Hi, we need a new flying display for our own experiments on telepresence and public information: a drone that carries a globe-shaped picture around itself, inside a protective cage. Visitors stand back behind a barrier and look at it from all sides. The globe should be at least 0.7 m across, with at least 250 pixels from pole to pole and a complete picture at least 20 times a second. It flies in exhibition halls, and now and then outside on a calm, dry evening, where it should hold its own position.

It has to go through our 1 m doors, so it can't be over 1 m long, wide or high, and it must stay under 7 kg ready to fly. Power comes from the packs that we already charge: six cells, 22.2 V, 6 Ah, 50 x 150 x 48 mm, 0.8 kg. On one of those I want 0.09 h in the air, about 5.4 minutes, at 1,100 W. The pack has to change without opening the cage. Our picture software runs on a Raspberry Pi 3, so that comes along too. If it drifts into a wall at 0.5 m/s the display mustn't touch the cage, and it should survive landing at 0.8 m/s. The pilot must be able to stop every motor by radio.

We'll build about ten a year in our own prototype workshop. It's mid-priced research equipment: spend where it helps the flight or the picture, but there's no money for moulds. We can't lay up carbon fibre here, and one technician does the assembly with hand tools, so the cage has to come off again for repairs.

## Design

**What the brief works out to**

The pack holds 22.2 V x 6 Ah = 133 Wh. A flight of 0.09 h at 1,100 W takes 99 Wh, or 74 % of it. I budget 5.5 kg, but aluminium structure brings my estimate to 6.0 kg, so I size lift and landing for 6.0 kg. A landing at 0.8 m/s then brings 0.5 x 6.0 x 0.8² = 1.9 J.

**Design decisions**

1. **Eight turning arcs paint the globe.**
   - A fixed shell of LEDs at the brief's minimum, 0.7 m and 250 pixels, needs a 4.4 mm pitch and about 80,000 LEDs. At the 0.07 g each that LED tape weighs, that is about 5.5 kg, and the shell blocks the propellers' air.
   - Eight arcs carry 8 x 320 = 2,560 LEDs and leave the globe open.
   - At 180 rpm they give 8 x 3 = 24 pictures a second. Four arcs would need 300 rpm for 20 pictures, against 150 rpm for eight, with four times the centrifugal load.

2. **Everything nests by radius.** The propeller guards reach about 375 mm from the axis. The arcs' inner faces turn at 402 mm, and the ribs stay about 25 mm clear of the guards. The cage's struts stand about 28 mm outside the arcs. The cage measures 906 mm over its screw heads.

3. **Four overlapping 330 mm propellers.**
   - Their motors stand 193 mm out along the arms, so neighbours are only 271 mm apart in plan. One pair of arms sits 28 mm higher, which lets the discs overlap.
   - Discs side by side would reach 398 mm, into the arcs' clearance. Shrinking them to 271 mm costs up to 22 % more induced power, less what the overlap itself loses.
   - Hover needs 14.8 N and 0.29 N m from each motor, against 0.35 N m rated. Full thrust is 33 N each, about 2.2 times the weight.
   - Arms are 16 x 0.8 mm tube in 7075. At full thrust the stress where they leave their roots is 33 N x 89 mm / 138 mm³ = 21 MPa.

4. **Two small propellers hold the heading.**
   - I estimate the display's drag at 0.5 N m. At 288 mm from the axis, two side-facing rotors balance it with about 0.9 N each.
   - The lift rotors could do it, but only with one pair about 30 % above its hover thrust and the other as far below.
   - They keep the yaw control. The arms are rolled 3 degrees in alternate directions so that their thrust adds to it.

5. **Ribs of flat tube.** Each rib is 18 x 2 mm with 0.4 mm walls. It keeps about 80 % of a solid strip's bending stiffness at 42 % of its mass, so it bulges less as it spins. I estimate 1.9 mm of bulge at speed.

6. **A 6:1 gear drives the display.**
   - A 20-tooth brass pinion drives a 120-tooth acetal gear, module 0.8. The rotor has 0.6 N m rated and 1.1 N m peak, so the motor gives 0.18 N m at most.
   - The chosen motor makes about 0.068 N m per ampere. Driving directly, it would need 16 A; it is rated for 3 A.
   - The peak tooth force is 1.1 / 0.048 = 23 N, and a 6802 bearing inside the gear takes it. A 6901 at each pole carries the rotor.

7. **Landing loads go round the arcs.**
   - A fixed 15 mm hollow spindle passes through the rotor's lower bearings. It joins the legs to a 5 mm bridge, a 3 mm deck and the posts above. Carrying the airframe on the arcs would bend them at each landing.
   - Five 14 x 1 mm legs leave 12 mm under the hub. I estimate that they take 2.8 J before it strikes. As a spring, that is 2 x 2.8 / 0.0122 = about 460 N, or 92 N a leg. At the foot corner's edge a leg then sees 92 x 164 / 124 = 122 MPa. If the thin plate lets that corner give, the hub alone holds the leg, which sees 92 x 276 / 121 = 210 MPa at the hub's mouth; 7075-T6 yields at about 500 MPa.
   - The standing machine should sway at about 4.3 Hz, above the rotor's 3 Hz.

8. **A cage of short struts.**
   - The shape is a truncated icosahedron with 180 mm edges: 80 struts of 5 x 0.5 mm tube, with plates at the poles.
   - A plain icosahedron round the smallest allowed globe has struts of about 470 mm, which buckle at a seventh of the load.
   - Ten struts across the equator are screwed in dry, so the cage parts into halves.
   - Flats on the spindle and the mast head key it to the airframe, so the compass on top keeps its heading.

9. **Aluminium and sintered nylon.** Without carbon, I use 7075 for struts, arms, legs, mast and pole journals, and 6061 for plates, ribs and fittings. Joints, arm roots, spiders and guards are PA12, whose odd angles need no mould.

**Power, signals and leads**

- All flight motors and the display motor at their peaks take 4 x 30 + 2 x 12 + 3 = 147 A, and about 155 A with the display. The battery plug carries 110 A continuously and 180 A at peak.
- A power board between the lower plates feeds seven speed controllers. It fuses the display branch and makes separate 5 V supplies for flight control and the computer.
- A slip ring with two 10 A contacts passes about 7 A to two hub boards, placed opposite each other for balance. Picture data arrives by radio.
- The satellite receiver's cable, which also serves the safety button, runs down the mast. The range finder's lead crosses a groove in the leg hub and rises through the spindle, so nothing hangs under the hub.
- Motor leads are taped along the arms. Leads to the deck run beside the posts.

**Making ten a year**

- Plates: laser-cut sheet, 1.5 to 5 mm.
- Struts, arms, legs and mast: sawn tube, drilled in jigs where they need holes. The legs' inner ends are turned to fit the hub.
- Ribs: flat tube rolled over an oiled acetal strip, which is drawn out before drilling. Check the first rib's thickness along its middle.
- Spindle, shaft, mast parts and posts: turned. Leg hub and motor saddles: milled.
- Gear and pinion: hobbed.
- Power board and hub boards: FR4 circuit boards.
- Joints, corners, spiders, brackets and guards: nylon powder printing.
- Bought: motors, propellers, controllers, LED tape, slip ring, bearings, sensors and plugs.

**Assembly and service**

1. Bolt the mast socket, arm roots and power board between the centre plates.
2. Bond in the arms; add motors, brackets and guards.
3. Hang the avionics floor, fit propellers and mast, then hang the tray.
4. Build the spindle, shaft, gear, slip ring and deck as one unit, and hang it under the tray.
5. Fit the spiders and arcs, and balance the rotor.
6. Bond each half of the cage on the bench, from its pole outward, and bolt the legs to the lower one.
7. Put the halves on their poles, tighten the nuts to 10 N m, and screw in the ten equator struts.
8. Slide the pack in through a cage cell and strap it down.

**Check against the brief**

| Target | Verdict |
|---|---|
| Under 1 m each way | Met: 906 mm across, 877 mm high over the receiver's cable |
| Globe at least 0.7 m | Met: 0.81 m wide, and 0.76 m high over its lit part |
| 250 pixels, 20 pictures/s | Met: 320 and 24 |
| Under 7 kg | Met on estimate: 6.0 kg, over my own 5.5 kg budget; to be weighed |
| 0.09 h at 1,100 W | To be tested; needs 74 % of the pack |
| Given pack and computer | Met: the 48 mm high pack has a bay of 61 mm, and the deck has the Pi's 49 x 58 mm hole pattern |
| Pack change with the cage closed | Met: through a cage cell about 300 mm across, against the pack's 50 x 48 mm end, with the safety button locked; not safe for hands until that lock has passed the test below |
| Holds position outside | To be tested; satellite receiver and compass fitted |
| Drift at 0.5 m/s | To be tested; I estimate contact at 0.6 m/s, or about 70 N |
| Landing at 0.8 m/s | To be tested; 1.9 J with the thrust still on, against an estimated 2.8 J, level on all five legs. Cutting the thrust at touchdown adds 59 N x 12 mm = 0.7 J and leaves under a tenth; that and a tilted landing must be worked out, and the hub raised if they fail |
| Radio stop | To be tested; one command stops all seven controllers |
| Cage comes off with hand tools | Met: 40 screws, ten struts and two pole nuts, with the trade-off below. Whether one technician can do the whole assembly is to be tried on the first machine |
| Mid-priced, no moulds | No moulds; not costed: parts and hours must be priced before release |

**Trade-offs that I accept, and what must come first**

- The cage protects against a slow drift only. A harder crash bends its aluminium struts for good.
- Its cells are open to a hand, so the barrier matters. It doesn't help whoever changes the pack, whose hand is among propellers that a stray radio command could start. So the satellite receiver, which stands on the top plate outside the cage, has a safety button. Locked, it holds all seven controllers off: six get no signal, and the display's gets no power. Lock it and let the arcs stop before reaching in. With a fresh pack the machine wakes locked, and stays so until hands are clear and the button is held down. Before release this must be tested with the propellers off.
- I estimate that 18 N on a guard's wing brings it to the blades. I don't accept that: it stays open until the wings get a deeper rim or a tie to the next guard, and the force is worked out again.
- Leads through the mast and spindle get their plug housings after threading. Those housings must come off before the cage halves do.

design.py (build123d, millimetres) builds the pieces and their assembly, and ends with product, the parts list, where each made piece names the folder of its shop programs. Its other words: bodies: what moves as one, the first standing still; joins: how the copies of a body hold; joints: a tree, each at 0 in the pose drawn; couples: gears, screws, belts and cables; cables: drawn only; order: each copy with the way it comes from, and how far; show: about six seconds of the product at work; yearly: how many are made in a year; spec: the ratings, loads, sizes and flows of such a product; drives: what moves each axis; balances: it walks, flies, swims or balances; tolerances: datums, sizes and fits that matter, by piece. Part 1 of 3:

FILE: design.py
"""Flying spherical LED display: a quadcopter inside eight spinning LED arcs, inside a fixed cage."""

import math

from build123d import *


# ---------------------------------------------------------------- common sizes
M3, M3_CLEAR, M3_CORE = 3, 3.4, 2.5
M25, M25_CLEAR = 2.5, 2.9
TAPPING_D, TAPPING_PILOT, TAPPING_CLEAR = 2.9, 2.3, 3.2
SMALL_TAPPING_D, SMALL_PILOT, SMALL_CLEAR = 2.2, 1.8, 2.3
DOWEL_D, MAST_DOWEL_D, DOWEL_PLAY = 3, 2, 0.05  # ISO 2338 pins clock the arms, the motors and the mast
POLE_THREAD, POLE_PITCH = 10, 1  # M10x1 at both poles
KEY_FLAT, KEY_PLAY = 5.05, 0.1  # a flat on each pole's journal, from the axis, keys the cage and its compass to the airframe
RELIEF_D, RELIEF_W = 8.4, 2
WASHER_T = 2
PLAY, PRINT_PLAY = 0.2, 0.3  # on the diameter, in machined and in sintered bores
LEAD_IN = 0.5
PLATE_T, THIN_T = 2, 1.5
TUBE_WALL, LEG_WALL = 0.8, 1
BEARING_D, BEARING_OD, BEARING_W, BEARING_RING = 12, 24, 6, 15.8  # 6901 at each pole
GEAR_BEARING_D, GEAR_BEARING_W, GEAR_BEARING_RING = 15, 5, 17.9  # 6802 inside the gear, of the same outside diameter
SEAT_PRESS, ACETAL_PRESS = 0.01, 0.08  # interference of a ring in or on aluminium, with retaining compound, and in acetal
JOURNAL_D, SPINDLE_D = 11.98, 14.98  # the lower bearing locates the rotor; the gear bearing's inner ring floats on the spindle
CABLE_BORE, CABLE_MOUTH = 5, 0.6

# ---------------------------------------------------------------- cage
CAGE_Z, EDGE = 441, 180
POLE_R, POLE_H = 158, 409  # corners of the pole pentagons, from the axis and from the equator
STRUT_D, STRUT_WALL = 5, 0.5
STRUT_GAP, POLE_GAP = 5, 2  # a strut ends on a stop so far from its joint's centre
SOCKET_D, SOCKET_L, WEB_WAIST = 9, 18, 8.5
JOINT_CAP_T, JOINT_BOSS_D, JOINT_BOSS_H = 1.6, 7, 4.5
CROSS_SCREW_R, LUG_W, LUG_SIDES = 11.5, 6, (5.5, -7.5)  # the screw through an equator strut
POLE_PLATE_R, POLE_PLATE_FILLET = 153, 6
WINDOW_R0, WINDOW_R1, WINDOW_FILLET, SPOKE_W = 36, 97, 7, 20
DRIVER_R, DRIVER_D = 30, 6  # way for a driver to the ribs' inner screws
CORNER_BOLT_R, CORNER_BOLT_Y, TIP_BOLT_R, CHEEK_T, EAR_D = 129, 20, 144, 3, 10
TOP_AZ, LEG_AZ = -90, -54
GPS_AZ = TOP_AZ + 72
TOP_PLATE_Z, BOTTOM_PLATE_Z = CAGE_Z + POLE_H - THIN_T / 2, CAGE_Z - POLE_H - THIN_T / 2
GPS_R, GPS_D, GPS_H, GPS_PITCH = 71, 62, 16, 30
BUTTON_D, BUTTON_WELL = 12, 2  # the safety button lies sunk in the satellite receiver's top, outside the cage

# ---------------------------------------------------------------- legs
LEGS = 5
LEG_D, LEG_Z, LEG_R0, LEG_R1, SLEEVE_D = 14, 22, 18, 362, 19  # legs and pads are drawn unloaded
FOOT_SLEEVE = (-42, 4)
LEG_HUB_R, LEG_HUB_W, LEG_HUB_T, LEG_HUB_FILLET = 50, 17, 19, 6.5
NUT_WELL_D, NUT_SEAT_Z, LEAD_GROOVE, KEY_CORNER = 24, 22, 4, 1.6
LEG_BORE, LEG_END_D, LEG_END_L, LEG_BOLT_R, SUNK_HEAD_D = 14.03, 13.96, 33, 32, 6.72  # a leg slides into its reamed socket and is held by one bolt
PAD_R, PAD_L, PAD_W, PAD_H, PAD_FILLET = 326, 70, 16, 17, 3
TAPE_W, TAPE_T = 20, 0.4
FOOT_D, FOOT_H, FOOT_RIBS, FOOT_FLANGE_T, FLUTE_D, FLUTE_R = 32, 19, 10, 3, 6, 14
FINDER_R, FINDER_Y, FINDER_SIZE, FINDER_PITCH = 292, 15, (44, 20, 18), 30
FINDER_SHELF_Z, FINDER_SHELF_T = 60, 3  # above the leg's axis
FINDER_CLAMP_X, CLAMP_W, CLAMP_WALL, CLAMP_SLIT, CLAMP_LUGS = -32, 12, 3, 1.2, 8

# ---------------------------------------------------------------- display rotor
# The finished rotor is balanced on its bearings, with adhesive weights inside the ribs
ARCS, ROTOR_AZ = 8, -101
ARC_R, ARC_OFFSET, ARC_Z, ARC_W = 380, 22, 434, 18
RIB_T, RIB_WALL, RIB_EDGE_R = 2, 0.4, 0.8
RIB_MANDREL_T, RIB_MANDREL_W = 1, 16  # a strip in the bore holds the flat walls apart while a rib is rolled, and is then drawn out
RIB_END, RIB_HOLES, RIB_HEAD_D = 2, (7.5, 18.5), 5.8  # along the rib, from the top of its circle; the screws' heads pass its outer wall
LEDS, LED_PITCH, LED_SIZE, LED_H, LED_Y, FLEX_T, FLEX_W = 320, 3.6, 2, 0.9, 6, 0.3, 16
LEDS_A_CHIP, CHIP_SIZE, CHIP_Y = 4, 6, -2
SPLICE_SIZE, TAPE_STORE_SIZE = (4, 12, 0.4), (7, 4.3, 2)  # the tape's splice at the equator, and a capacitor half way up each half
SPIDER_R, SPIDER_T, SPOKE_T, SPOKE_BOSS_W, SPOKE_BOSS_R, SPOKE_RIB_W = 105, 10, 2.5, 7, 45, 2.5
HUB_D, HUB_BOLT_R, SPIGOT_D, SPIGOT_L, SPIGOT_PLAY, HUB_BORE = 44, 18, 28, 5, 0.05, 18
TOP_HUB_H = 11
FLANGE_T, WAIST_D, SHOULDER_D, SHOULDER_RELIEF = 6, 22, 21.5, 1  # drive shaft
PLUG_R = 122
HUB_BOARD_Z, HUB_BOARD_R0, HUB_BOARD_R1, HUB_BOARD_GAP, BOARD_T = 89, 24, 74, 1.5, 1.6
HUB_POST_R, HUB_POST_D = 56, 7
SOCKET_R, SOCKET_LAG, FEED_R, FEED_AZ = 67, 12, 31, -42
SOCKET_H, VH_PITCH, VH_HOLE, VH_OFFSET, ARC_POLES, FEED_POLES = 16.5, 3.96, 1.7, -0.5, 4, 5  # JST VH headers, 10 A a contact
CAPACITOR_R, CAPACITOR_D, CAPACITOR_H = 36, 16, 25
MODULE_AT = (13, 37.5)  # the radio module on a hub board

# ---------------------------------------------------------------- display drive
MODULE, GEAR_TEETH, PINION_TEETH, BACKLASH = 0.8, 120, 20, 0.08
GEAR_Z, GEAR_W, GEAR_WINDOW_R, GEAR_WINDOW_D, INDEX_R, INDEX_D = 124, 6, 32, 14, 43.5, 2.5
PINION_W, PINION_HUB_D, PINION_HUB_L, PINION_BORE = 8, 12, 8, 4
CENTRES = MODULE * (GEAR_TEETH + PINION_TEETH) / 2
# Spindle, bridge and deck carry every landing, and keep the standing machine's sway, at 4.3 Hz, above the rotor's 3 Hz.
DECK_Z, DECK_T, DECK_SIZE, DECK_BORE = 152, 3, (120, 142), 38
MESH_TRAVEL = 1.2  # the display motor slides in slots, to set the backlash
DECK_WINDOWS = [(0, 54, 22), (-48, -6, 36), (44, 18, 18), (48, -33, 12)]  # clear of the diagonals between the posts
BRIDGE_Z, BRIDGE_T, BRIDGE_POST = 180, 5, (14, 30)
SPINDLE_Z0, SPINDLE_Z1, COLLAR_D = 13.5, 200, 15.5  # fixed spindle
LEAD_HOLE_D, LEAD_HOLE_Z, LEAD_HOLE_RISE, LEAD_HOLE_DEPTH = 4, 29, 40, 7  # the range finder's lead enters the spindle's side
FINDER_LEAD_D, LEAD_BEND_R, LEAD_SLEEVE_D, LEAD_SLEEVE_ARC = 2.5, 9.25, 3.2, (15, 80)  # there it wears a sleeve against chafing
SLIP_D, SLIP_GAP, SLIP_L, SLIP_SLEEVE_D, SLIP_COLLAR_D, SLIP_COLLAR_L, SLIP_TAB_R, SLIP_TAB_T = 33, 3, 26, 20, 26, 8, 27, 1.2
ENCODER_AZ, ENCODER_R, ENCODER_PITCH, ENCODER_TOP = 62, 56, 12, 138
PI_AT, PI_HOLES, PI_SIZE, PI_LIFT = (-49, -10), (49, 58), (56, 85, 1.4), 14  # Raspberry Pi hole pattern

# ---------------------------------------------------------------- airframe
AIR_AZ, DIHEDRAL, ARM_Z, STAGGER = -15, 6, 374, 28
CANT = 3  # neighbouring arms are rolled opposite ways, so that their thrust helps to yaw
LOWER_Z = 364
MID_Z, UPPER_Z, TIER = LOWER_Z + STAGGER, LOWER_Z + 2 * STAGGER, STAGGER - PLATE_T
BODY_X, BODY_Y, BODY_NOSE, LOWER_SHOULDER = 68, 71, 22, 52
ARM_D, ARM_S0, ARM_S1 = 16, 34, 370  # along the arm, from the main axis
ROOT_BOLT_X, ROOT_BOLT_Y, ROOT_PILLAR_D, ROOT_D, ROOT_S0, ROOT_S1, ROOT_DOWEL_S = (38, 60), 12.5, 8, 20.6, 31, 104, 80
MOTOR_S, MOTOR_PCD = 193, 25
SADDLE_L, SADDLE_W, SADDLE_H, SADDLE_T, SADDLE_GAP, SADDLE_JAW, SADDLE_R = 62, 30, 14, 3, 0.5, 8, 3
SADDLE_BOLT, SADDLE_EYE = (27, 11.5), 10
PROP_R, PROP_PITCH, PROP_HUB_D, PROP_HUB_H, PROP_SCREWS, PROP_WASHER_D, PROP_WASHER_T = 165, 114, 22, 12, 12, 20, 2
PROP_POSE = (-13, -54, -19, 108)
AUX_S, AUX_DROP, AUX_PLATE_D, AUX_PLATE_T, AUX_BOSS_D, AUX_BOSS_R = 286, 34, 28, 4, 7, 14
AUX_PROP_R, AUX_PROP_PITCH, AUX_HUB_D, AUX_HUB_H, AUX_POSE = 63.5, 100, 13, 7, (-5, -15)
GUARD_PROFILE = [(180, -13), (187, 35), (181, 97)]  # radius about the motor, height over the arm
GUARD_DEPTHS, GUARD_T, GUARD_RIM, GUARD_BAND_Z = (10, 6.5, 4), 1.6, 1.8, 72  # the struts taper upward to a thin band with a rim
GUARD_FOOT_Y, GUARD_WING_Y, GUARD_TIP_R = 28, 155, 16
GUARD_WINDOW, GUARD_WINDOW_R = [(9, 4), (29, 4), (104, 70), (9, 70)], 5
GUARD_BOSS_D, GUARD_BOSS_S, GUARD_BOLT_S, GUARD_GRIP = 21, 350, 356, 20
MAST_D, MAST_SEAT, MAST_EYE, MAST_DOWEL_IN = 14, 5, 7, 9  # a dowel stands so far from each end of the mast
MAST_SOCKET_D, MAST_SOCKET_WAIST, MAST_SOCKET_FLANGE, MAST_BOLT_R = 32, 18, 5, 12
BUSH_BORE, BUSH_FLANGE_D, BUSH_FLANGE_T = 5, 10, 1  # a bush lines the eye under the mast
MAST_HEAD_SPIGOT, MAST_COLLAR_L, MAST_HEAD_PROUD = 25, 3, 15
TOP_DRAW, TOP_BAND = 0.5, 0.1  # the journal ends so far under the top plate's face, so that the nut clamps the plate; the band on its and the cap's length
CAP_D, CAP_FLANGE_D, CAP_FLANGE_T, CAP_NOSE = 19, 28, 3, 11
POST_D, POST_THREAD, POST_DRILL, SPACER_WALL = 6, 8, 11, 1
BAY_POST, DECK_POST = (45, 65), (54, 65)
LANE, LANE_D, LANE_EYE_Y, LANE_EYE_D = (49.5, 59.5), 7, 55, 13  # leads run beside the posts: through notches in the floor, and eyes in the tray that pass an XT30
FLOOR_Z, FLOOR_SIZE = 332, (112, 142)
TRAY_Z, TRAY_SIZE, FOAM_T = 259, (120, 142), 10
PACK_SIZE = (50, 150, 48)
STRAP_Y, STRAP_W, STRAP_T, STRAP_SLOT, FOAM_SLOT, BUCKLE_SIZE = 35, 20, 1.5, 6, 8, (3, 25, 12)
WRAP_L = 26
BINDING_W, ARM_BINDING_S, LEAD_BINDING_S, LEG_BINDING_R = 10, 129, 252, (89, 202)
ARM_BUNDLE, LEAD_BUNDLE, LEG_BUNDLE = (11.2, 6.3), (3.2, 9.6), (2.6, 8.3)  # leads under tape: diameter, distance from the tube's axis
POWER_SIZE, POWER_END, POWER_HOLES, POWER_LIFT = (60, 142), (78, 26), (21, 53), 4  # its ends reach the plates' edges, so that every plug stands clear
PACK_PLUG_AT, PACK_PLUG_SIZE, PACK_PLUG_PITCH, PACK_PAD_X = (70, 34), (53, 26, 12.5), 13, -2  # QS8-S
HOLDER_X, HOLDER_SIZE, HOLDER_SCREW_Y, PLUG_GROOVE = 55, (22, 40, 16), 16.5, (3, 1)
XT30_SIZE, XT30_PITCH, XT30_INSET, XT30_HOLE, PACK_HOLE = (22, 10.2, 5.2), 5, 9, 1.9, 5
PLUG_PITCH = 15.5
POWER_PLUGS = {name: (slot * PLUG_PITCH, end * POWER_SIZE[1] / 2, end * 90) for name, slot, end in (
    ("lift right", 1, -1), ("lift back", 0, 1), ("lift left", -1, 1), ("lift front", 0, -1), ("counter right", 2, -1), ("counter left", -2, 1), ("display", 2, 1))}  # x, y, way it faces
SIGNAL_SOCKET_X, COMPUTER_SOCKET_X = -PLUG_PITCH, -2 * PLUG_PITCH  # side-entry JST GH sockets on the board's front edge
LOWER_WINDOW = (30, 36)  # it passes the battery plug
CONTROLLER_SIZE, DAMPER_T = (80, 46, 17), 3
RADIO_SIZE, RECEIVER_AT, TELEMETRY_AT = (40, 24, 12), (20, -52), (-22, 52)
LIFT_ESC_SIZE, SMALL_ESC_SIZE = (44, 26, 11), (26, 14, 6)
AUX_ESC_AT, DISPLAY_ESC_AT, DECK_PLUG_AT = (37, -27), (45, -8), (24, -64)

# Outrunners: base, bell, boss and shaft, and the screw pattern of the base.
LIFT_MOTOR = dict(base_d=44, base_t=6, skirt=7, d=58, h=37, wall=3, edge=4, boss_d=22, boss=41, shaft_d=6, tip=47, tip_d=4,
                  holes=[(MOTOR_PCD / 2 * math.cos(a), MOTOR_PCD / 2 * math.sin(a)) for a in (math.radians(45 + 90 * k) for k in range(4))])
SMALL_HOLES = [(8, 0), (-8, 0), (0, 9.5), (0, -9.5)]  # 16 x 19 motor pattern
AUX_MOTOR = dict(base_d=26, base_t=4.5, skirt=5.5, d=28, h=19, wall=1.5, edge=1.5, boss_d=11, boss=20, shaft_d=4, tip=35, tip_d=5, holes=SMALL_HOLES)
DISPLAY_MOTOR = dict(base_d=33, base_t=4.5, skirt=10, d=35, h=19, wall=1.5, edge=1.5, boss_d=9, boss=21, shaft_d=4, tip=37, tip_d=PINION_BORE, holes=SMALL_HOLES)
SHAFT_FLAT = 1.5

# ---------------------------------------------------------------- sizes that follow
LOW_POLE_Z, HIGH_POLE_Z = ARC_Z - ARC_R, ARC_Z + ARC_R
SHAFT_Z = LOW_POLE_Z + SPIDER_T - SPIGOT_L
SHAFT_L = GEAR_Z + SPIGOT_L - SHAFT_Z
GEAR_TOP = GEAR_Z + GEAR_W
FOOT_Z = BOTTOM_PLATE_Z + THIN_T
GROOVE_Z = BOTTOM_PLATE_Z - LEAD_GROOVE + 1.5
TOP_HUB_Z = HIGH_POLE_Z - SPIDER_T - TOP_HUB_H
MAST_Z = MID_Z + PLATE_T + MAST_SEAT
MAST_L = TOP_HUB_Z - MAST_COLLAR_L - MAST_Z
CAP_L = TOP_PLATE_Z - TOP_HUB_Z - BEARING_W
POWER_Z = LOWER_Z + PLATE_T + POWER_LIFT
PACK_Z = TRAY_Z + PLATE_T + FOAM_T
SPACER_L, BAY_POST_L = LOWER_Z - FLOOR_Z - THIN_T, FLOOR_Z - TRAY_Z - PLATE_T
DECK_POST_L, BRIDGE_POST_L = TRAY_Z - DECK_Z - DECK_T, BRIDGE_Z - DECK_Z - DECK_T

BASE = (Align.CENTER, Align.CENTER, Align.MIN)
HANG = (Align.CENTER, Align.CENTER, Align.MAX)
FLIP = Rot(180, 0, 0)


def polar(r, angle):
    return r * math.cos(math.radians(angle)), r * math.sin(math.radians(angle))


def corners(x, y):
    return [(x, y), (-x, y), (-x, -y), (x, -y)]


def ring(r, count, start=0):
    return [polar(r, start + 360 / count * k) for k in range(count)]


def cage_geometry():
    """The cage's 60 corners by (pentagon, neighbouring pentagon), and its 80 struts; the pole plates replace ten."""
    north = [Vector(0, 0, 1)] + [Vector(*polar(2, TOP_AZ + 72 * k), 1).normalized() for k in range(5)]
    faces = north + [-v for v in north]
    near = [(i, j) for i in range(12) for j in range(12) if 0.4 < faces[i].dot(faces[j]) < 0.5]
    nodes = {(i, j): (faces[i] * 2 + faces[j]) * (EDGE / (faces[0] - faces[1]).length) for i, j in near}
    struts = [(a, b) for a in nodes for b in nodes if a < b and abs((nodes[a] - nodes[b]).length - EDGE) < 0.01 and not (a[0] == b[0] and a[0] in POLES)]
    for (i, j), p in nodes.items():
        if i in POLES:
            nodes[i, j] = Vector(p.X, p.Y).normalized() * POLE_R + faces[i] * POLE_H
    return faces, {key: p + Vector(0, 0, CAGE_Z) for key, p in nodes.items()}, struts


POLES, CAGE_CENTRE = (0, 6), Vector(0, 0, CAGE_Z)
PENTAGONS, NODES, STRUTS = cage_geometry()


def joint_plane(key):
    """Z points out of the cage, square to the plate at a pole; X follows the strut that leaves the pentagon."""
    out, strut = PENTAGONS[key[0]] if key[0] in POLES else (NODES[key] - CAGE_CENTRE).normalized(), NODES[key[::-1]] - NODES[key]
    return Plane(NODES[key], x_dir=strut - out * strut.dot(out), z_dir=out)


def dip(key):
    """How far that strut falls below the joint's plane."""
    return (NODES[key[::-1]] - NODES[key]).get_angle(joint_plane(key).z_dir) - 90


DIP, CROWN_DIP, POLE_DIP = dip((1, 2)), dip((1, 0)), dip((0, 1))
FORK = 180 - math.degrees(math.asin(math.sin(math.radians(54)) / math.cos(math.radians(DIP))))  # from that strut to the pentagon's two
STRUT_L = EDGE - 2 * STRUT_GAP
POLE_STRUT_L = math.floor(10 * ((NODES[0, 1] - NODES[1, 0]).length - STRUT_GAP - POLE_GAP)) / 10


def turned(points):
    """The half section of a round piece, as (radius, z)."""
    with BuildSketch(Plane.XZ) as section:
        Polygon(*points, align=None)
    return section.sketch


def drill_point(d):
    return d / 2 / math.tan(math.radians(59))


def keyed_hole(play, turn=0, corner=0):
    """For a pole's journal; turned by 0, its flat lies toward -X."""
    with BuildSketch() as hole:
        Circle((BEARING_D + play) / 2)
        with Locations(Rot(0, 0, turn) * Pos(-KEY_FLAT - KEY_PLAY, 0)):
            Rectangle(BEARING_D, BEARING_D, align=(Align.MAX, Align.CENTER), mode=Mode.SUBTRACT)
        if corner:
            fillet(hole.vertices().sort_by_distance(polar(-BEARING_D, turn))[:2], corner)
    return hole.sketch


# ================================================================ cage
def make_tube(d, wall, length):
    with BuildPart() as tube:
        with BuildSketch():
            Circle(d / 2)
            Circle(d / 2 - wall, mode=Mode.SUBTRACT)
        extrude(amount=length)
    return tube.part


def make_ring(inner, outer, width):
    return make_tube(outer, (outer - inner) / 2, width)


def make_strut():
    return make_tube(STRUT_D, STRUT_WALL, STRUT_L)


def make_pole_strut():
    return make_tube(STRUT_D, STRUT_WALL, POLE_STRUT_L)


def make_equator_strut():
    """These ten are screwed in dry; without them the cage comes off in two halves."""
    with BuildPart() as strut:
        add(make_strut())
        with Locations(*[Plane((0, 0, z), z_dir=(0, 1, 0)) for z in EQUATOR_HOLES]):
            Cylinder(SMALL_CLEAR / 2, 2 * STRUT_D, mode=Mode.SUBTRACT)
    return strut.part


EQUATOR_HOLES = (CROSS_SCREW_R - STRUT_GAP, EDGE - CROSS_SCREW_R - STRUT_GAP)


def joint_arms(fall=DIP):
    """A frame for each strut of a joint: X along it, Z out of the cage."""
    return [Rot(0, 0, turn) * Rot(0, angle, 0) for turn, angle in ((0, fall), (FORK, DIP), (-FORK, DIP))]


def joint_star():
    with BuildSketch() as star:
        with BuildLine():
            for a, b in ((0, FORK), (FORK, 360 - FORK), (360 - FORK, 360)):
                right, left, far = (Vector(SOCKET_L, side * SOCKET_D / 2).rotate(Axis.Z, turn) for side, turn in ((-1, a), (1, a), (-1, b)))
                Line(right, left)
                ThreePointArc(left, polar(WEB_WAIST, (a + b) / 2), far)
        make_face()
    return star.sketch


def joint_roof(height, fall=DIP):
    """A three-sided roof at height over the struts' axes, and all below it."""
    with BuildPart() as roof:
        Box(3 * SOCKET_L, 3 * SOCKET_L, 2 * SOCKET_L)
        for arm in joint_arms(fall):
            split(bisect_by=Plane(arm).offset(height), keep=Keep.BOTTOM)
    return roof.part


def make_joint(fall, lug=False):
    """Three channels round a solid centre. The struts are laid in from outside, against the channels' ends."""
    half, top = (STRUT_D + PRINT_PLAY) / 2, STRUT_D / 2
    with BuildPart() as joint:
        with BuildSketch():
            add(joint_star())
            if lug:
                with Locations((CROSS_SCREW_R, sum(LUG_SIDES) / 2)):
                    Rectangle(LUG_W, LUG_SIDES[0] - LUG_SIDES[1])
        extrude(amount=SOCKET_L - 2, both=True)
        add(joint_roof(top), mode=Mode.INTERSECT)
        add(joint_roof(-SOCKET_D / 2, fall), mode=Mode.SUBTRACT)
        for arm in joint_arms(fall):
            with BuildSketch(Plane(arm * Plane.YZ.offset(STRUT_GAP).location)):
                Circle(half)
                side = [(half, 0), (half, top - LEAD_IN), (half + 2 * LEAD_IN, top + LEAD_IN), (half + 2 * LEAD_IN, STRUT_D)]
                Polygon(*side, *[(-y, z) for y, z in side[::-1]], align=None)
            extrude(amount=SOCKET_L, mode=Mode.SUBTRACT)
        Hole(TAPPING_PILOT / 2)
        if lug:
            with Locations(joint_arms()[0] * Pos(CROSS_SCREW_R, 0, 0) * Rot(-90, 0, 0)):
                Cylinder(SMALL_PILOT / 2, SOCKET_D, align=HANG, mode=Mode.SUBTRACT)
                Cylinder(SMALL_CLEAR / 2, SOCKET_D, align=BASE, mode=Mode.SUBTRACT)
    return joint.part


def make_cage_joint():
    return make_joint(DIP)


def make_crown_joint():
    return make_joint(CROWN_DIP)


def make_equator_joint():
    return make_joint(DIP, lug=True)


def make_joint_cap():
    with BuildPart() as cap:
        extrude(joint_star(), amount=SOCKET_L - 2, both=True)
        add(joint_roof(STRUT_D / 2 + JOINT_CAP_T), mode=Mode.INTERSECT)
        Cylinder(JOINT_BOSS_D / 2, JOINT_BOSS_H, align=BASE)
        add(joint_roof(STRUT_D / 2), mode=Mode.SUBTRACT)
        Hole(TAPPING_CLEAR / 2)
    return cap.part


def pole_outline(grow=0):
    with BuildSketch() as outline:
        RegularPolygon(POLE_PLATE_R + grow, 5)
        fillet(outline.vertices(), POLE_PLATE_FILLET)
    return outline.sketch


def pole_window():
    """The window between the spokes at 0 and 72 degrees."""
    with BuildSketch() as window:
        RegularPolygon(WINDOW_R1, 5, major_radius=False)
        RegularPolygon(WINDOW_R0, 5, major_radius=False, mode=Mode.SUBTRACT)
        apex = Vector(polar(SPOKE_W / 2 / math.sin(math.radians(36)), 36))
        Polygon(apex, apex + polar(2 * WINDOW_R1, 0), apex + polar(2 * WINDOW_R1, 72), align=None, mode=Mode.INTERSECT)
        fillet(window.vertices(), WINDOW_FILLET)
    return window.sketch


def make_pole_plate(top):
    window = pole_window()
    with BuildPart() as plate:
        with BuildSketch():
            add(pole_outline())
            with PolarLocations(0, 5):
                add(window, mode=Mode.SUBTRACT)
            with PolarLocations(CORNER_BOLT_R, 5), Locations((0, CORNER_BOLT_Y), (0, -CORNER_BOLT_Y)):
                Circle(M3_CLEAR / 2, mode=Mode.SUBTRACT)
            with Locations(polar(DRIVER_R, 180)):
                Circle(DRIVER_D / 2, mode=Mode.SUBTRACT)
            with PolarLocations(TIP_BOLT_R if top else LEG_BOLT_R, 5):
                Circle(M3_CLEAR / 2, mode=Mode.SUBTRACT)
            if top:
                with Locations((GPS_R - GPS_PITCH / 2, 0), (GPS_R + GPS_PITCH / 2, 0)):
                    Circle(M3_CLEAR / 2, mode=Mode.SUBTRACT)
                add(keyed_hole(PLAY, AIR_AZ - GPS_AZ), mode=Mode.SUBTRACT)
            else:
                Circle((BEARING_D + PLAY) / 2, mode=Mode.SUBTRACT)
        extrude(amount=THIN_T)
    return plate.part


def make_top_plate():
    return make_pole_plate(True)


def make_bottom_plate():
    return make_pole_plate(False)


def make_corner(leg):
    """Bolts on a pole plate's outer face, hooks round its corner and takes one strut; the lower ones carry a leg."""
    way, ear, bore = Vector(1, 0, 0).rotate(Axis.Y, POLE_DIP), CORNER_BOLT_R - POLE_R, (STRUT_D + PRINT_PLAY) / 2
    with BuildPart() as corner:
        with BuildSketch(Plane.XY.offset(THIN_T / 2)):
            for side in (1, -1):
                add(SlotCenterPoint((ear / 2 - 2, side * CORNER_BOLT_Y / 2), (ear, side * CORNER_BOLT_Y), EAR_D, mode=Mode.PRIVATE))
            if not leg:
                with Locations((TIP_BOLT_R - POLE_R, 0)):
                    Circle(EAR_D / 2 + 1)
        extrude(amount=CHEEK_T)
        with Locations((-3, 0, THIN_T / 2 + CHEEK_T)):
            Cylinder(EAR_D / 2 + 2, CHEEK_T + THIN_T + 1, align=HANG)
        with Locations(Plane((0, 0, 0), z_dir=way)):
            Cylinder(SOCKET_D / 2, SOCKET_L - 2, align=BASE)
        if leg:
            drop, middle, length = CAGE_Z - POLE_H - LEG_Z, sum(FOOT_SLEEVE) / 2, FOOT_SLEEVE[1] - FOOT_SLEEVE[0]
            with Locations((middle, 0, THIN_T / 2)):
                Box(length, SLEEVE_D - 3, drop - THIN_T / 2, align=BASE)
            with Locations(Location((middle, 0, drop), (0, 90, 0))):
                Cylinder(SLEEVE_D / 2, length)
                Cylinder((LEG_D + PRINT_PLAY) / 2, length + 20, mode=Mode.SUBTRACT)
            with Locations(Plane((FOOT_SLEEVE[1] - LEAD_IN, 0, drop), z_dir=(1, 0, 0))):
                Cone((LEG_D + PRINT_PLAY) / 2, (LEG_D + PRINT_PLAY) / 2 + LEAD_IN, LEAD_IN, align=BASE, mode=Mode.SUBTRACT)
        with BuildSketch(Plane((-POLE_R, 0, THIN_T / 2))):
            add(pole_outline(PRINT_PLAY))
        extrude(amount=-10, mode=Mode.SUBTRACT)
        with Locations(Plane(way * POLE_GAP, z_dir=way)):
            Cylinder(bore, SOCKET_L, align=BASE, mode=Mode.SUBTRACT)
        with Locations(Plane(way * (SOCKET_L - 2.4), z_dir=way)):
            Cone(bore, bore + 0.5, 0.5, align=BASE, mode=Mode.SUBTRACT)
        with Locations((ear, CORNER_BOLT_Y), (ear, -CORNER_BOLT_Y), *([] if leg else [(TIP_BOLT_R - POLE_R, 0)])):
            Hole(M3_CLEAR / 2)
    return corner.part


def make_top_corner():
    return make_corner(False)


def make_foot_corner():
    return make_corner(True)


# ================================================================ legs
def make_leg():
    inner, length = LEG_D / 2 - LEG_WALL, LEG_R1 - LEG_R0
    with BuildPart() as leg:
        revolve(turned([(inner, 0), (LEG_END_D / 2 - 0.3, 0), (LEG_END_D / 2, 0.3), (LEG_END_D / 2, LEG_END_L), (LEG_D / 2, LEG_END_L), (LEG_D / 2, length), (inner, length)]))
        with Locations(Plane((0, 0, LEG_BOLT_R - LEG_R0), z_dir=(1, 0, 0))):
            Cylinder(TAPPING_CLEAR / 2, 2 * LEG_D, mode=Mode.SUBTRACT)
    return leg.part


LEG_HUB_TOP, HUB_KEY_AZ, LEG_DRILL = BOTTOM_PLATE_Z - LEG_Z, AIR_AZ - LEG_AZ, 13.75


def leg_hub_outline():
    with BuildSketch() as outline:
        with PolarLocations(LEG_HUB_R / 2, LEGS):
            Rectangle(LEG_HUB_R, LEG_HUB_W)
        fillet(outline.vertices().sort_by_distance((0, 0, 0))[:LEGS], LEG_HUB_FILLET)
        fillet(outline.vertices().sort_by_distance((0, 0, 0))[-2 * LEGS:], 1)
    return outline.sketch


def make_leg_hub():
    """A star under the bottom plate, keyed to the spindle. A groove in its top takes the range finder's lead. Z = 0 is the legs' axis."""
    under, depth, bore = LEG_HUB_TOP - LEG_HUB_T, LEG_HUB_R - LEG_R0, LEG_BORE / 2
    with BuildPart() as socket:
        revolve(turned([(0, 0), (bore + LEAD_IN, 0), (bore, LEAD_IN), (bore, depth), (LEG_DRILL / 2, depth), (LEG_DRILL / 2, depth + 0.5), (0, depth + 0.5 + drill_point(LEG_DRILL))]))
    with BuildPart() as hub:
        with BuildSketch(Plane.XY.offset(under)):
            add(leg_hub_outline())
            add(keyed_hole(PLAY / 2, HUB_KEY_AZ, KEY_CORNER), mode=Mode.SUBTRACT)
        extrude(amount=LEG_HUB_T)
        with PolarLocations(LEG_HUB_R, LEGS):
            add(socket.part, rotation=(0, -90, 0), mode=Mode.SUBTRACT)
        with Locations((0, 0, NUT_SEAT_Z - LEG_Z)):
            Cylinder(NUT_WELL_D / 2, LEG_HUB_T, align=HANG, mode=Mode.SUBTRACT)
        with Locations(Location((0, 0, LEG_HUB_TOP), HUB_KEY_AZ)):
            Box(LEG_HUB_R, LEAD_GROOVE, LEAD_GROOVE, align=(Align.MIN, Align.CENTER, Align.MAX), mode=Mode.SUBTRACT)
        with Locations(Pos(0, 0, under) * FLIP), PolarLocations(LEG_BOLT_R, LEGS):
            CounterSinkHole(TAPPING_CLEAR / 2, SUNK_HEAD_D / 2, counter_sink_angle=90)
    return hub.part


def pad_section():
    """About the leg's axis."""
    with BuildSketch() as section:
        with Locations((0, TAPE_T - LEG_Z)):
            Rectangle(PAD_W, PAD_H, align=(Align.CENTER, Align.MIN))
        fillet(section.vertices(), PAD_FILLET)
        Circle(LEG_D / 2, mode=Mode.SUBTRACT)
    return section.sketch


def make_pad():
    with BuildPart() as pad:
        extrude(pad_section(), amount=PAD_L / 2, both=True)
    return pad.part


def make_pad_tape():
    with BuildPart() as tape:
        with BuildSketch():
            for grow, mode in ((TAPE_T, Mode.ADD), (0, Mode.SUBTRACT)):
                with BuildSketch(mode=mode):
                    with Locations((0, TAPE_T - LEG_Z - grow)):
                        RectangleRounded(PAD_W + 2 * grow, PAD_H + 2 * grow, PAD_FILLET + grow, align=(Align.CENTER, Align.MIN))
                    Circle(LEG_D / 2 + grow)
                    Polygon(*[(s * (w / 2 + grow), y) for s, w, y in ((1, LEG_D, 0), (-1, LEG_D, 0), (-1, PAD_W, PAD_H - LEG_Z - PAD_FILLET + 1), (1, PAD_W, PAD_H - LEG_Z - PAD_FILLET + 1))], align=None)
        extrude(amount=TAPE_W / 2, both=True)
    return tape.part


SPINDLE_FOOT_L = SHAFT_Z - FOOT_Z


def make_spindle_foot():
    """Stands on the bottom plate; the lower nut clamps it and the lower bearing's inner ring against the spindle's shoulder."""
    bore = (BEARING_D + PLAY / 2) / 2
    with BuildPart() as foot:
        revolve(turned([(bore, 0), (FOOT_D / 2, 0), (FOOT_D / 2, FOOT_H), (COLLAR_D / 2, FOOT_H), (COLLAR_D / 2, SPINDLE_FOOT_L), (bore + 0.3, SPINDLE_FOOT_L), (bore, SPINDLE_FOOT_L - 0.3)]))
        with BuildSketch(Plane.XY.offset(FOOT_FLANGE_T)):
            with PolarLocations(FLUTE_R + FLUTE_D / 2, FOOT_RIBS):
                SlotCenterToCenter(FLUTE_D, FLUTE_D)
        extrude(amount=FOOT_H, mode=Mode.SUBTRACT)
    return foot.part


def clamp_section(d):
    """A slit collar for a tube of d, its lugs toward +y."""
    with BuildSketch() as section:
        Circle(d / 2 + CLAMP_WALL)
        Rectangle(CLAMP_LUGS, d / 2 + CLAMP_WALL + 8, align=(Align.CENTER, Align.MIN))
        Circle(d / 2, mode=Mode.SUBTRACT)
        Rectangle(CLAMP_SLIT, d * 2, align=(Align.CENTER, Align.MIN), mode=Mode.SUBTRACT)
    return section.sketch


def clamp_screw_r(d):
    return d / 2 + CLAMP_WALL + 4


def make_finder_bracket():
    """X runs along the leg. A clamp, a ribbed upright and the shelf that the range finder hangs from."""
    length, left = FINDER_SIZE[0] + 4, FINDER_CLAMP_X + CLAMP_W / 2
    with BuildPart() as bracket:
        with BuildSketch(Plane((FINDER_CLAMP_X, 0, 0), x_dir=(0, 0, 1), z_dir=(1, 0, 0))):
            add(clamp_section(LEG_D))
        extrude(amount=CLAMP_W / 2, both=True)
        with Locations((left - 4, 0, LEG_D / 2 + 0.5)):
            Box(length + 2, 8, 5, align=(Align.MIN, Align.CENTER, Align.MIN))
        with Locations((2, 1.5, LEG_D / 2 + 2)):
            Box(34, 3, FINDER_SHELF_Z - LEG_D / 2 - 2, align=BASE)
            with Locations((0, -2, 0)), GridLocations(8, 1, 5, 1):
                Box(2, 5, FINDER_SHELF_Z - LEG_D / 2 - 2, align=BASE)
        with BuildSketch(Plane.XY.offset(FINDER_SHELF_Z)):
            with Locations((0, FINDER_Y - 4)):
                RectangleRounded(length, FINDER_SIZE[1] + 12, 3)
            with Locations((FINDER_PITCH / 2, FINDER_Y), (-FINDER_PITCH / 2, FINDER_Y)):
                Circle(M3_CLEAR / 2, mode=Mode.SUBTRACT)
        extrude(amount=FINDER_SHELF_T)
        with Locations((FINDER_CLAMP_X, -clamp_screw_r(LEG_D), 0)):
            Cylinder(M3_CLEAR / 2, 2 * CLAMP_LUGS, mode=Mode.SUBTRACT)
    return bracket.part


# ================================================================ display rotor
def arc_band(inner, outer, half_angle):
    with BuildSketch(Plane.XZ) as band:
        with BuildLine():
            a, b = CenterArc((0, 0), inner, -half_angle, 2 * half_angle), CenterArc((0, 0), outer, -half_angle, 2 * half_angle)
            Line(a @ 0, b @ 0)
            Line(a @ 1, b @ 1)
        make_face()
    return band.sketch


def on_arc(latitude, r):
    """A place on an arc: Z out of the globe, Y across the strip."""
    return Rot(0, 90 - latitude, 0) * Pos(0, 0, r)


def from_pole(distance):
    return 90 - math.degrees(distance / ARC_R)


RIB_SCREWS = [side * from_pole(s) for side in (1, -1) for s in RIB_HOLES]


def make_arc_rib():
    half = from_pole(RIB_END)
    with BuildPart() as rib:
        with BuildSketch(Plane(Rot(0, half, 0) * Pos(ARC_R + RIB_T / 2, 0, 0))):
            RectangleRounded(RIB_T, ARC_W, RIB_EDGE_R)
            RectangleRounded(RIB_T - 2 * RIB_WALL, ARC_W - 2 * RIB_WALL, RIB_EDGE_R - RIB_WALL, mode=Mode.SUBTRACT)
        revolve(axis=Axis((0, 0, 0), (0, -1, 0)), revolution_arc=2 * half)
        with Locations(*[on_arc(latitude, ARC_R + RIB_T / 2) for latitude in RIB_SCREWS]):
            Cylinder(TAPPING_CLEAR / 2, 2 * RIB_T, mode=Mode.SUBTRACT)
            Cylinder(RIB_HEAD_D / 2, RIB_T, align=BASE, mode=Mode.SUBTRACT)
    return rib.part


def spoke_section():
    """A spoke's tongue, which lies against the inside of a rib."""
    with BuildSketch(Plane.XZ) as section:
        with Locations((ARC_OFFSET, ARC_R)):
            Circle(ARC_R)
            Circle(ARC_R - SPOKE_T, mode=Mode.SUBTRACT)
        with Locations((ARC_OFFSET, 0)):
            Rectangle(SPIDER_R - ARC_OFFSET, 2 * SPIDER_T, align=(Align.MIN, Align.MIN), mode=Mode.INTERSECT)
    return section.sketch


def make_spider(posts):
    """Z = 0 is the pole; the globe's centre lies toward +Z."""
    with BuildPart() as spoke:
        extrude(spoke_section(), amount=ARC_W / 2, both=True)
        for width, reach in ((SPOKE_BOSS_W, HUB_POST_R if posts else SPOKE_BOSS_R), (SPOKE_RIB_W, SPIDER_R - 12)):
            with BuildSketch(Plane.XZ):
                with Locations((ARC_OFFSET - 2, 0)):
                    Rectangle(reach - ARC_OFFSET + 2, SPIDER_T, align=(Align.MIN, Align.MIN))
                with Locations((ARC_OFFSET, ARC_R)):
                    Circle(ARC_R - 1, mode=Mode.INTERSECT)
            extrude(amount=width / 2, both=True)
        if posts:
            with Locations((HUB_POST_R, 0, HUB_BOARD_Z - LOW_POLE_Z)):
                Cylinder(HUB_POST_D / 2 + 0.25, HUB_BOARD_Z - LOW_POLE_Z - SPOKE_T, align=HANG)
                Cylinder(TAPPING_PILOT / 2, SPIDER_T, align=HANG, mode=Mode.SUBTRACT)
        with Locations(*[Pos(ARC_OFFSET, 0, ARC_R) * on_arc(-from_pole(s), ARC_R) for s in RIB_HOLES]):
            Cylinder(TAPPING_PILOT / 2, 3 * SPIDER_T, mode=Mode.SUBTRACT)
    with BuildPart() as spider:
        Cylinder(HUB_D / 2 + 2, SPIDER_T, align=BASE)
        with PolarLocations(0, ARCS):
            add(spoke.part)
        Hole((SPIGOT_D + PRINT_PLAY) / 2)
        with Locations((0, 0, SPIDER_T - LEAD_IN)):
            Cone((SPIGOT_D + PRINT_PLAY) / 2, (SPIGOT_D + PRINT_PLAY) / 2 + LEAD_IN, LEAD_IN, align=BASE, mode=Mode.SUBTRACT)
        with PolarLocations(HUB_BOLT_R, 4):
            Hole(M3_CLEAR / 2)
    return spider.part


def make_top_spider():
    return make_spider(False)


def make_bottom_spider():
    return make_spider(True)


def make_top_hub():
    spigot, seat, top, c = (SPIGOT_D - SPIGOT_PLAY) / 2, (BEARING_OD - ACETAL_PRESS) / 2, TOP_HUB_H + SPIGOT_L, LEAD_IN
    with BuildPart() as hub:
        revolve(turned([(seat + c, 0), (HUB_D / 2 - c, 0), (HUB_D / 2, c), (HUB_D / 2, TOP_HUB_H), (spigot, TOP_HUB_H), (spigot, top - c), (spigot - c, top),
                        (HUB_BORE / 2, top), (HUB_BORE / 2, BEARING_W), (seat, BEARING_W), (seat, c)]))
        with PolarLocations(HUB_BOLT_R, 4):
            Hole(M3 / 2)
    return hub.part


def make_drive_shaft():
    """At each end a bearing seat with a shoulder for the outer ring, a spigot and a tapped flange."""
    spigot, seat, c = (SPIGOT_D - SPIGOT_PLAY) / 2, (BEARING_OD - SEAT_PRESS) / 2, LEAD_IN
    lower, upper = ([(HUB_BORE / 2, depth + SHOULDER_RELIEF), (SHOULDER_D / 2, depth + SHOULDER_RELIEF), (SHOULDER_D / 2, depth), (seat, depth), (seat, c), (seat + c, 0), (spigot - c, 0), (spigot, c),
                     (spigot, SPIGOT_L), (HUB_D / 2, SPIGOT_L), (HUB_D / 2, SPIGOT_L + FLANGE_T), (WAIST_D / 2, SPIGOT_L + FLANGE_T)] for depth in (BEARING_W, GEAR_BEARING_W))
    with BuildPart() as shaft:
        revolve(turned(lower + [(r, SHAFT_L - z) for r, z in upper[::-1]]))
        with PolarLocations(HUB_BOLT_R, 4):
            Hole(M3 / 2)
    return shaft.part


def make_hub_board():
    with BuildPart() as board:
        with BuildSketch() as outline:
            Circle(HUB_BOARD_R1)
            Circle(HUB_BOARD_R0, mode=Mode.SUBTRACT)
            with Locations((HUB_BOARD_GAP, 0)):
                Rectangle(2 * HUB_BOARD_R1, 3 * HUB_BOARD_R1, align=(Align.MAX, Align.CENTER), mode=Mode.SUBTRACT)
            with Locations(*HUB_BOARD_HOLES):
                Circle(TAPPING_CLEAR / 2, mode=Mode.SUBTRACT)
            for r, angle, poles in [(FEED_R, FEED_AZ, FEED_POLES), *[(SOCKET_R, a - SOCKET_LAG, ARC_POLES) for a in HUB_BOARD_SPOKES]]:
                with Locations(Rot(0, 0, angle) * Pos(r + VH_OFFSET, 0)), GridLocations(0, VH_PITCH, 1, poles):
                    Circle(VH_HOLE / 2, mode=Mode.SUBTRACT)
        extrude(amount=BOARD_T)
    return board.part


HUB_BOARD_SPOKES = [360 / ARCS * (k - 1.5) for k in range(ARCS // 2)]
HUB_BOARD_HOLES = [polar(HUB_POST_R, a) for a in HUB_BOARD_SPOKES]


# ================================================================ display drive
def gear_outline(teeth):
    """Involute teeth of 20 degrees; the first points along +X."""
    pitch = MODULE * teeth / 2
    base, tip, root = pitch * math.cos(math.radians(20)), pitch + MODULE, pitch - 1.25 * MODULE
    involute = lambda r: math.sqrt(max(r * r / base ** 2 - 1, 0)) - math.acos(min(base / r, 1))
    half = lambda r: math.degrees((math.pi * MODULE / 2 - BACKLASH) / 2 / pitch + involute(pitch) - involute(r))
    start = max(base, root)
    radii = [start + (tip - start) * k / 3 for k in range(4)]
    edges = []
    for k in range(teeth):
        at = 360 / teeth * k
        rise, fall = [polar(r, at - half(r)) for r in radii], [polar(r, at + half(r)) for r in radii[::-1]]
        foot, next_foot = polar(root, at + half(root)), polar(root, at + 360 / teeth - half(root))
        edges += [Edge.make_spline([Vector(p) for p in rise]), Edge.make_line(rise[-1], fall[0]), Edge.make_spline([Vector(p) for p in fall]), Edge.make_line(foot, next_foot)]
        if base > root:
            edges += [Edge.make_line(polar(root, at - half(root)), rise[0]), Edge.make_line(fall[-1], foot)]
    return Face(Wire(edges))


GEAR_WINDOWS = ring(GEAR_WINDOW_R, ARCS, 180 / ARCS)
SLIP_TAB_AZ, TAB_PIN_HOLE = 45, DOWEL_D - DOWEL_PLAY  # a pin, pressed into the gear, takes the slip ring's tab round


def make_gear():
    with BuildPart() as gear:
        with BuildSketch():
            add(gear_outline(GEAR_TEETH))
            Circle(SPIGOT_D / 2, mode=Mode.SUBTRACT)
            with Locations(*GEAR_WINDOWS):
                Circle(GEAR_WINDOW_D / 2, mode=Mode.SUBTRACT)
            with PolarLocations(HUB_BOLT_R, 4):
                Circle(M3_CLEAR / 2, mode=Mode.SUBTRACT)
            with Locations(polar(SLIP_TAB_R, SLIP_TAB_AZ)):
                Circle(TAB_PIN_HOLE / 2, mode=Mode.SUBTRACT)
            with Locations((INDEX_R, 0)):
                Circle(INDEX_D / 2, mode=Mode.SUBTRACT)
        extrude(amount=GEAR_W)
    return gear.part


def make_pinion():
    with BuildPart() as pinion:
        extrude(gear_outline(PINION_TEETH), amount=PINION_W, dir=(0, 0, 1))
        with Locations((0, 0, PINION_W)):
            Cylinder(PINION_HUB_D / 2, PINION_HUB_L, align=BASE)
        chamfer(pinion.edges().sort_by(Axis.Z)[-1], LEAD_IN)
        Hole(PINION_BORE / 2)
        with Locations(Plane((0, 0, PINION_W + PINION_HUB_L / 2), z_dir=(1, 0, 0))):
            Cylinder(M3 / 2, PINION_HUB_D, align=BASE, mode=Mode.SUBTRACT)
    return pinion.part


def cable_mouth(z, way):
    return [(CABLE_BORE / 2, z + CABLE_MOUTH * way), (CABLE_BORE / 2 + CABLE_MOUTH, z)]


def thread_end(tip, shoulder):
    """An M10x1 end, from its bore over the tip to the journal's shoulder."""
    way, r = math.copysign(1, shoulder - tip), POLE_THREAD / 2
    return [*cable_mouth(tip, way), (r - 0.7, tip), (r, tip + 0.7 * way), (r, shoulder - RELIEF_W * way), (RELIEF_D / 2, shoulder - RELIEF_W * way), (RELIEF_D / 2, shoulder),
            (JOURNAL_D / 2 - 0.3, shoulder), (JOURNAL_D / 2, shoulder + 0.3 * way)]


def key_flat(start, end):
    """What the flat takes off a journal between two heights."""
    with BuildPart() as flat:
        with Locations((-KEY_FLAT, 0, start)):
            Box(BEARING_D, BEARING_D, end - start, align=(Align.MAX, Align.CENTER, Align.MIN))
    return flat.part


SPINDLE_L, PRESSED_D = SPINDLE_Z1 - SPINDLE_Z0, BEARING_D + SEAT_PRESS
SPINDLE_BODY = (SHAFT_Z + BEARING_W - SPINDLE_Z0, BRIDGE_Z - SPINDLE_Z0)
SPINDLE_SHOULDERS = (NUT_SEAT_Z + 1 - SPINDLE_Z0, BRIDGE_Z + BRIDGE_T - 1 - SPINDLE_Z0)
SPINDLE_FLATS = ((0, BOTTOM_PLATE_Z + 1 - SPINDLE_Z0), (SPINDLE_BODY[1], SPINDLE_L))
LEAD_HOLE = Pos(JOURNAL_D / 2, 0, LEAD_HOLE_Z - SPINDLE_Z0) * Rot(0, LEAD_HOLE_RISE - 90, 0)


def make_spindle():
    """Its body stands on the lower bearing and carries the bridge on its upper shoulder, so that the slip ring takes no load."""
    (low, high), r = SPINDLE_BODY, SPINDLE_D / 2
    with BuildPart() as spindle:
        revolve(turned([*thread_end(0, SPINDLE_SHOULDERS[0]), (JOURNAL_D / 2, low - BEARING_W), (PRESSED_D / 2, low - BEARING_W), (PRESSED_D / 2, low), (r - 0.3, low), (r, low + 0.3),
                        (r, high), (JOURNAL_D / 2, high), *thread_end(SPINDLE_L, SPINDLE_SHOULDERS[1])[::-1]]))
        for flat in SPINDLE_FLATS:
            add(key_flat(*flat), mode=Mode.SUBTRACT)
        with Locations(LEAD_HOLE):
            Cylinder(LEAD_HOLE_D / 2, 2 * LEAD_HOLE_DEPTH, mode=Mode.SUBTRACT)
    return spindle.part


PI_POSTS = [(PI_AT[0] + x, PI_AT[1] + y) for x, y in corners(PI_HOLES[0] / 2, PI_HOLES[1] / 2)]
ENCODER_SCREWS = [tuple(Vector(ENCODER_R, side * ENCODER_PITCH / 2).rotate(Axis.Z, ENCODER_AZ))[:2] for side in (1, -1)]
DISPLAY_MOTOR_SCREWS = [(x, y - CENTRES) for x, y in SMALL_HOLES]

def make_deck():
    with BuildPart() as deck:
        with BuildSketch() as outline:
            Rectangle(*DECK_SIZE)
            with Locations(PI_AT):
                Rectangle(PI_HOLES[0] + 10, PI_HOLES[1] + 12)
            fillet(outline.vertices(), 5)
            Circle(DECK_BORE / 2, mode=Mode.SUBTRACT)
            for x, y, d in [*DECK_WINDOWS, (0, -CENTRES, 8)]:
                with Locations((x, y)):
                    Circle(d / 2, mode=Mode.SUBTRACT)
            with Locations(*corners(*DECK_POST), *corners(*BRIDGE_POST), *ENCODER_SCREWS):
                Circle(M3_CLEAR / 2, mode=Mode.SUBTRACT)
            with Locations(*DISPLAY_MOTOR_SCREWS):
                SlotCenterToCenter(MESH_TRAVEL, M3_CLEAR, rotation=90, mode=Mode.SUBTRACT)
            with Locations(*PI_POSTS):
                Circle(M25_CLEAR / 2, mode=Mode.SUBTRACT)
        extrude(amount=DECK_T)
    return deck.part


def make_bridge():
    with BuildPart() as bridge:
        with BuildSketch():
            RectangleRounded(2 * BRIDGE_POST[0] + 11, 2 * BRIDGE_POST[1] + 11, 5)
            add(keyed_hole(PLAY), mode=Mode.SUBTRACT)
            with Locations(*corners(*BRIDGE_POST)):
                Circle(M3_CLEAR / 2, mode=Mode.SUBTRACT)
        extrude(amount=BRIDGE_T)
    return bridge.part


def make_encoder_block():
    with BuildPart() as block:
        with BuildSketch():
            SlotCenterToCenter(ENCODER_PITCH, 10, rotation=90)
            with Locations((0, ENCODER_PITCH / 2), (0, -ENCODER_PITCH / 2)):
                Circle(M3_CLEAR / 2, mode=Mode.SUBTRACT)
        extrude(amount=DECK_Z - ENCODER_TOP)
    return block.part


# ================================================================ airframe
def make_post(length):
    """Tapped M3 at both ends."""
    end = [(0, POST_DRILL + drill_point(M3_CORE)), (M3_CORE / 2, POST_DRILL), (M3_CORE / 2, POST_THREAD), (M3 / 2, POST_THREAD), (M3 / 2, 0), (POST_D / 2 - 0.3, 0), (POST_D / 2, 0.3)]
    with BuildPart() as post:
        revolve(turned(end + [(r, length - z) for r, z in end[::-1]]))
    return post.part


def make_bay_post():
    return make_post(BAY_POST_L)


def make_deck_post():
    return make_post(DECK_POST_L)


def make_bridge_post():
    return make_post(BRIDGE_POST_L)


def make_floor_spacer():
    return make_tube(POST_D, SPACER_WALL, SPACER_L)


LOWER_ROOT_BOLTS = [p for x in ROOT_BOLT_X for p in corners(x, ROOT_BOLT_Y)]
UPPER_ROOT_BOLTS = [(y, x) for x, y in LOWER_ROOT_BOLTS]
MAST_BOLTS = ring(MAST_BOLT_R, 4, 45)


def octagon(shoulder):
    with BuildSketch() as outline:
        half = [(BODY_X, -BODY_NOSE), (BODY_X, BODY_NOSE), (shoulder, BODY_Y), (-shoulder, BODY_Y)]
        Polygon(*half, *[(-x, -y) for x, y in half], align=None)
        fillet(outline.vertices(), 5)
    return outline.sketch


def make_lower_plate():
    with BuildPart() as plate:
        with BuildSketch():
            add(octagon(LOWER_SHOULDER))
            with Locations((0, PACK_PLUG_AT[1]), (0, -PACK_PLUG_AT[1])):
                RectangleRounded(*LOWER_WINDOW, 6, mode=Mode.SUBTRACT)
            with Locations(*LOWER_ROOT_BOLTS, *corners(*BAY_POST), *corners(*POWER_HOLES)):
                Circle(M3_CLEAR / 2, mode=Mode.SUBTRACT)
        extrude(amount=PLATE_T)
    return plate.part


def make_middle_plate():
    with BuildPart() as plate:
        with BuildSketch():
            add(octagon(BODY_NOSE))
            Circle(MAST_EYE / 2, mode=Mode.SUBTRACT)
            with Locations(*LOWER_ROOT_BOLTS, *UPPER_ROOT_BOLTS, *MAST_BOLTS):
                Circle(M3_CLEAR / 2, mode=Mode.SUBTRACT)
        extrude(amount=PLATE_T)
    return plate.part


def make_upper_plate():
    with BuildPart() as plate:
        with BuildSketch():
            RectangleRounded(2 * BODY_NOSE - 4, 2 * BODY_Y, 5)
            Circle((MAST_D + 2 * PLAY) / 2, mode=Mode.SUBTRACT)
            with Locations(*UPPER_ROOT_BOLTS, *MAST_BOLTS):
                Circle(M3_CLEAR / 2, mode=Mode.SUBTRACT)
        extrude(amount=PLATE_T)
    return plate.part


HOLDER_SCREWS = [(HOLDER_X, PACK_PLUG_AT[1] + side * HOLDER_SCREW_Y) for side in (1, -1)]


def make_floor_plate():
    with BuildPart() as plate:
        with BuildSketch() as outline:
            Rectangle(*FLOOR_SIZE)
            with Locations((HOLDER_X, PACK_PLUG_AT[1])):
                Rectangle(HOLDER_SIZE[0] + 2, 2 * (LANE[1] - PACK_PLUG_AT[1]) - LANE_D)
            fillet(outline.vertices(), 3)
            with Locations((-24, -48), (22, 50)):
                Circle(15, mode=Mode.SUBTRACT)
            with Locations(*corners(LANE[0] + LANE_D, LANE[1])):
                SlotCenterToCenter(2 * LANE_D, LANE_D, mode=Mode.SUBTRACT)
            with Locations(*corners(*BAY_POST)):
                Circle(M3_CLEAR / 2, mode=Mode.SUBTRACT)
            with Locations(*HOLDER_SCREWS):
                Circle(TAPPING_CLEAR / 2, mode=Mode.SUBTRACT)
        extrude(amount=THIN_T)
    return plate.part


def make_plug_holder():
    """Straddles the battery plug's fixed half; a rib lies in the plug's groove and takes the push and pull."""
    with BuildPart() as holder:
        with BuildSketch():
            RectangleRounded(*HOLDER_SIZE[:2], 2)
        extrude(amount=HOLDER_SIZE[2])
        chamfer(holder.edges().group_by(Axis.Z)[-1], 1)
        Box(2 * HOLDER_SIZE[0], PACK_PLUG_SIZE[1] + PRINT_PLAY, PACK_PLUG_SIZE[2], align=BASE, mode=Mode.SUBTRACT)
        with Locations((0, 0, PACK_PLUG_SIZE[2] - PLUG_GROOVE[1] + PRINT_PLAY / 2)):
            Box(PLUG_GROOVE[0] - PRINT_PLAY, PACK_PLUG_SIZE[1] + 1, 2 * PLUG_GROOVE[1], align=BASE)
        with Locations((0, HOLDER_SCREW_Y), (0, -HOLDER_SCREW_Y)):
            Hole(TAPPING_PILOT / 2)
    return holder.part


STRAP_SLOTS = corners((PACK_SIZE[0] + STRAP_T) / 2, STRAP_Y)


def make_tray():
    with BuildPart() as tray:
        with BuildSketch():
            RectangleRounded(*TRAY_SIZE, 5)
            with Locations((0, 0), (42, 0), (-42, 0)):
                RectangleRounded(22, 36, 6, mode=Mode.SUBTRACT)
            with Locations((0, 42), (0, -42)):
                RectangleRounded(28, 28, 6, mode=Mode.SUBTRACT)
            with Locations(*STRAP_SLOTS):
                SlotCenterToCenter(STRAP_W, STRAP_SLOT, rotation=90, mode=Mode.SUBTRACT)
            with Locations(*corners(LANE[0], LANE_EYE_Y)):
                Circle(LANE_EYE_D / 2, mode=Mode.SUBTRACT)
            with Locations(*corners(*BAY_POST), *corners(*DECK_POST)):
                Circle(M3_CLEAR / 2, mode=Mode.SUBTRACT)
        extrude(amount=PLATE_T)
    return tray.part


def make_tray_pad():
    with BuildPart() as pad:
        with BuildSketch() as outline:
            Rectangle(TRAY_SIZE[0] - 2, 2 * LANE_EYE_Y - LANE_EYE_D - 2)
            Rectangle(2 * BAY_POST[0] - 10, TRAY_SIZE[1] - 2)
            fillet(outline.vertices(), 3)
            with Locations(*STRAP_SLOTS):
                SlotCenterToCenter(STRAP_W, FOAM_SLOT, rotation=90, mode=Mode.SUBTRACT)
        extrude(amount=FOAM_T)
    return pad.part


def make_damper():
    with BuildPart() as damper:
        with BuildSketch():
            RectangleRounded(CONTROLLER_SIZE[0] - 4, CONTROLLER_SIZE[1] - 4, 4)
        extrude(amount=DAMPER_T)
    return damper.part


PACK_PADS = [(PACK_PAD_X, PACK_PLUG_AT[1] + side * PACK_PLUG_PITCH / 2) for side in (-1, 1)]


def make_power_board():
    with BuildPart() as board:
        with BuildSketch() as outline:
            Rectangle(*POWER_SIZE)
            with GridLocations(0, POWER_SIZE[1] - POWER_END[1], 1, 2):
                Rectangle(*POWER_END)
            fillet(outline.vertices(), 2)
            with Locations(*corners(*POWER_HOLES)):
                Circle(TAPPING_CLEAR / 2, mode=Mode.SUBTRACT)
            with Locations(*PACK_PADS):
                Circle(PACK_HOLE / 2, mode=Mode.SUBTRACT)
            with Locations(*[Location((x, y), facing) for x, y, facing in POWER_PLUGS.values()]), Locations((-XT30_INSET, XT30_PITCH / 2), (-XT30_INSET, -XT30_PITCH / 2)):
                Circle(XT30_HOLE / 2, mode=Mode.SUBTRACT)
        extrude(amount=BOARD_T)
    return board.part
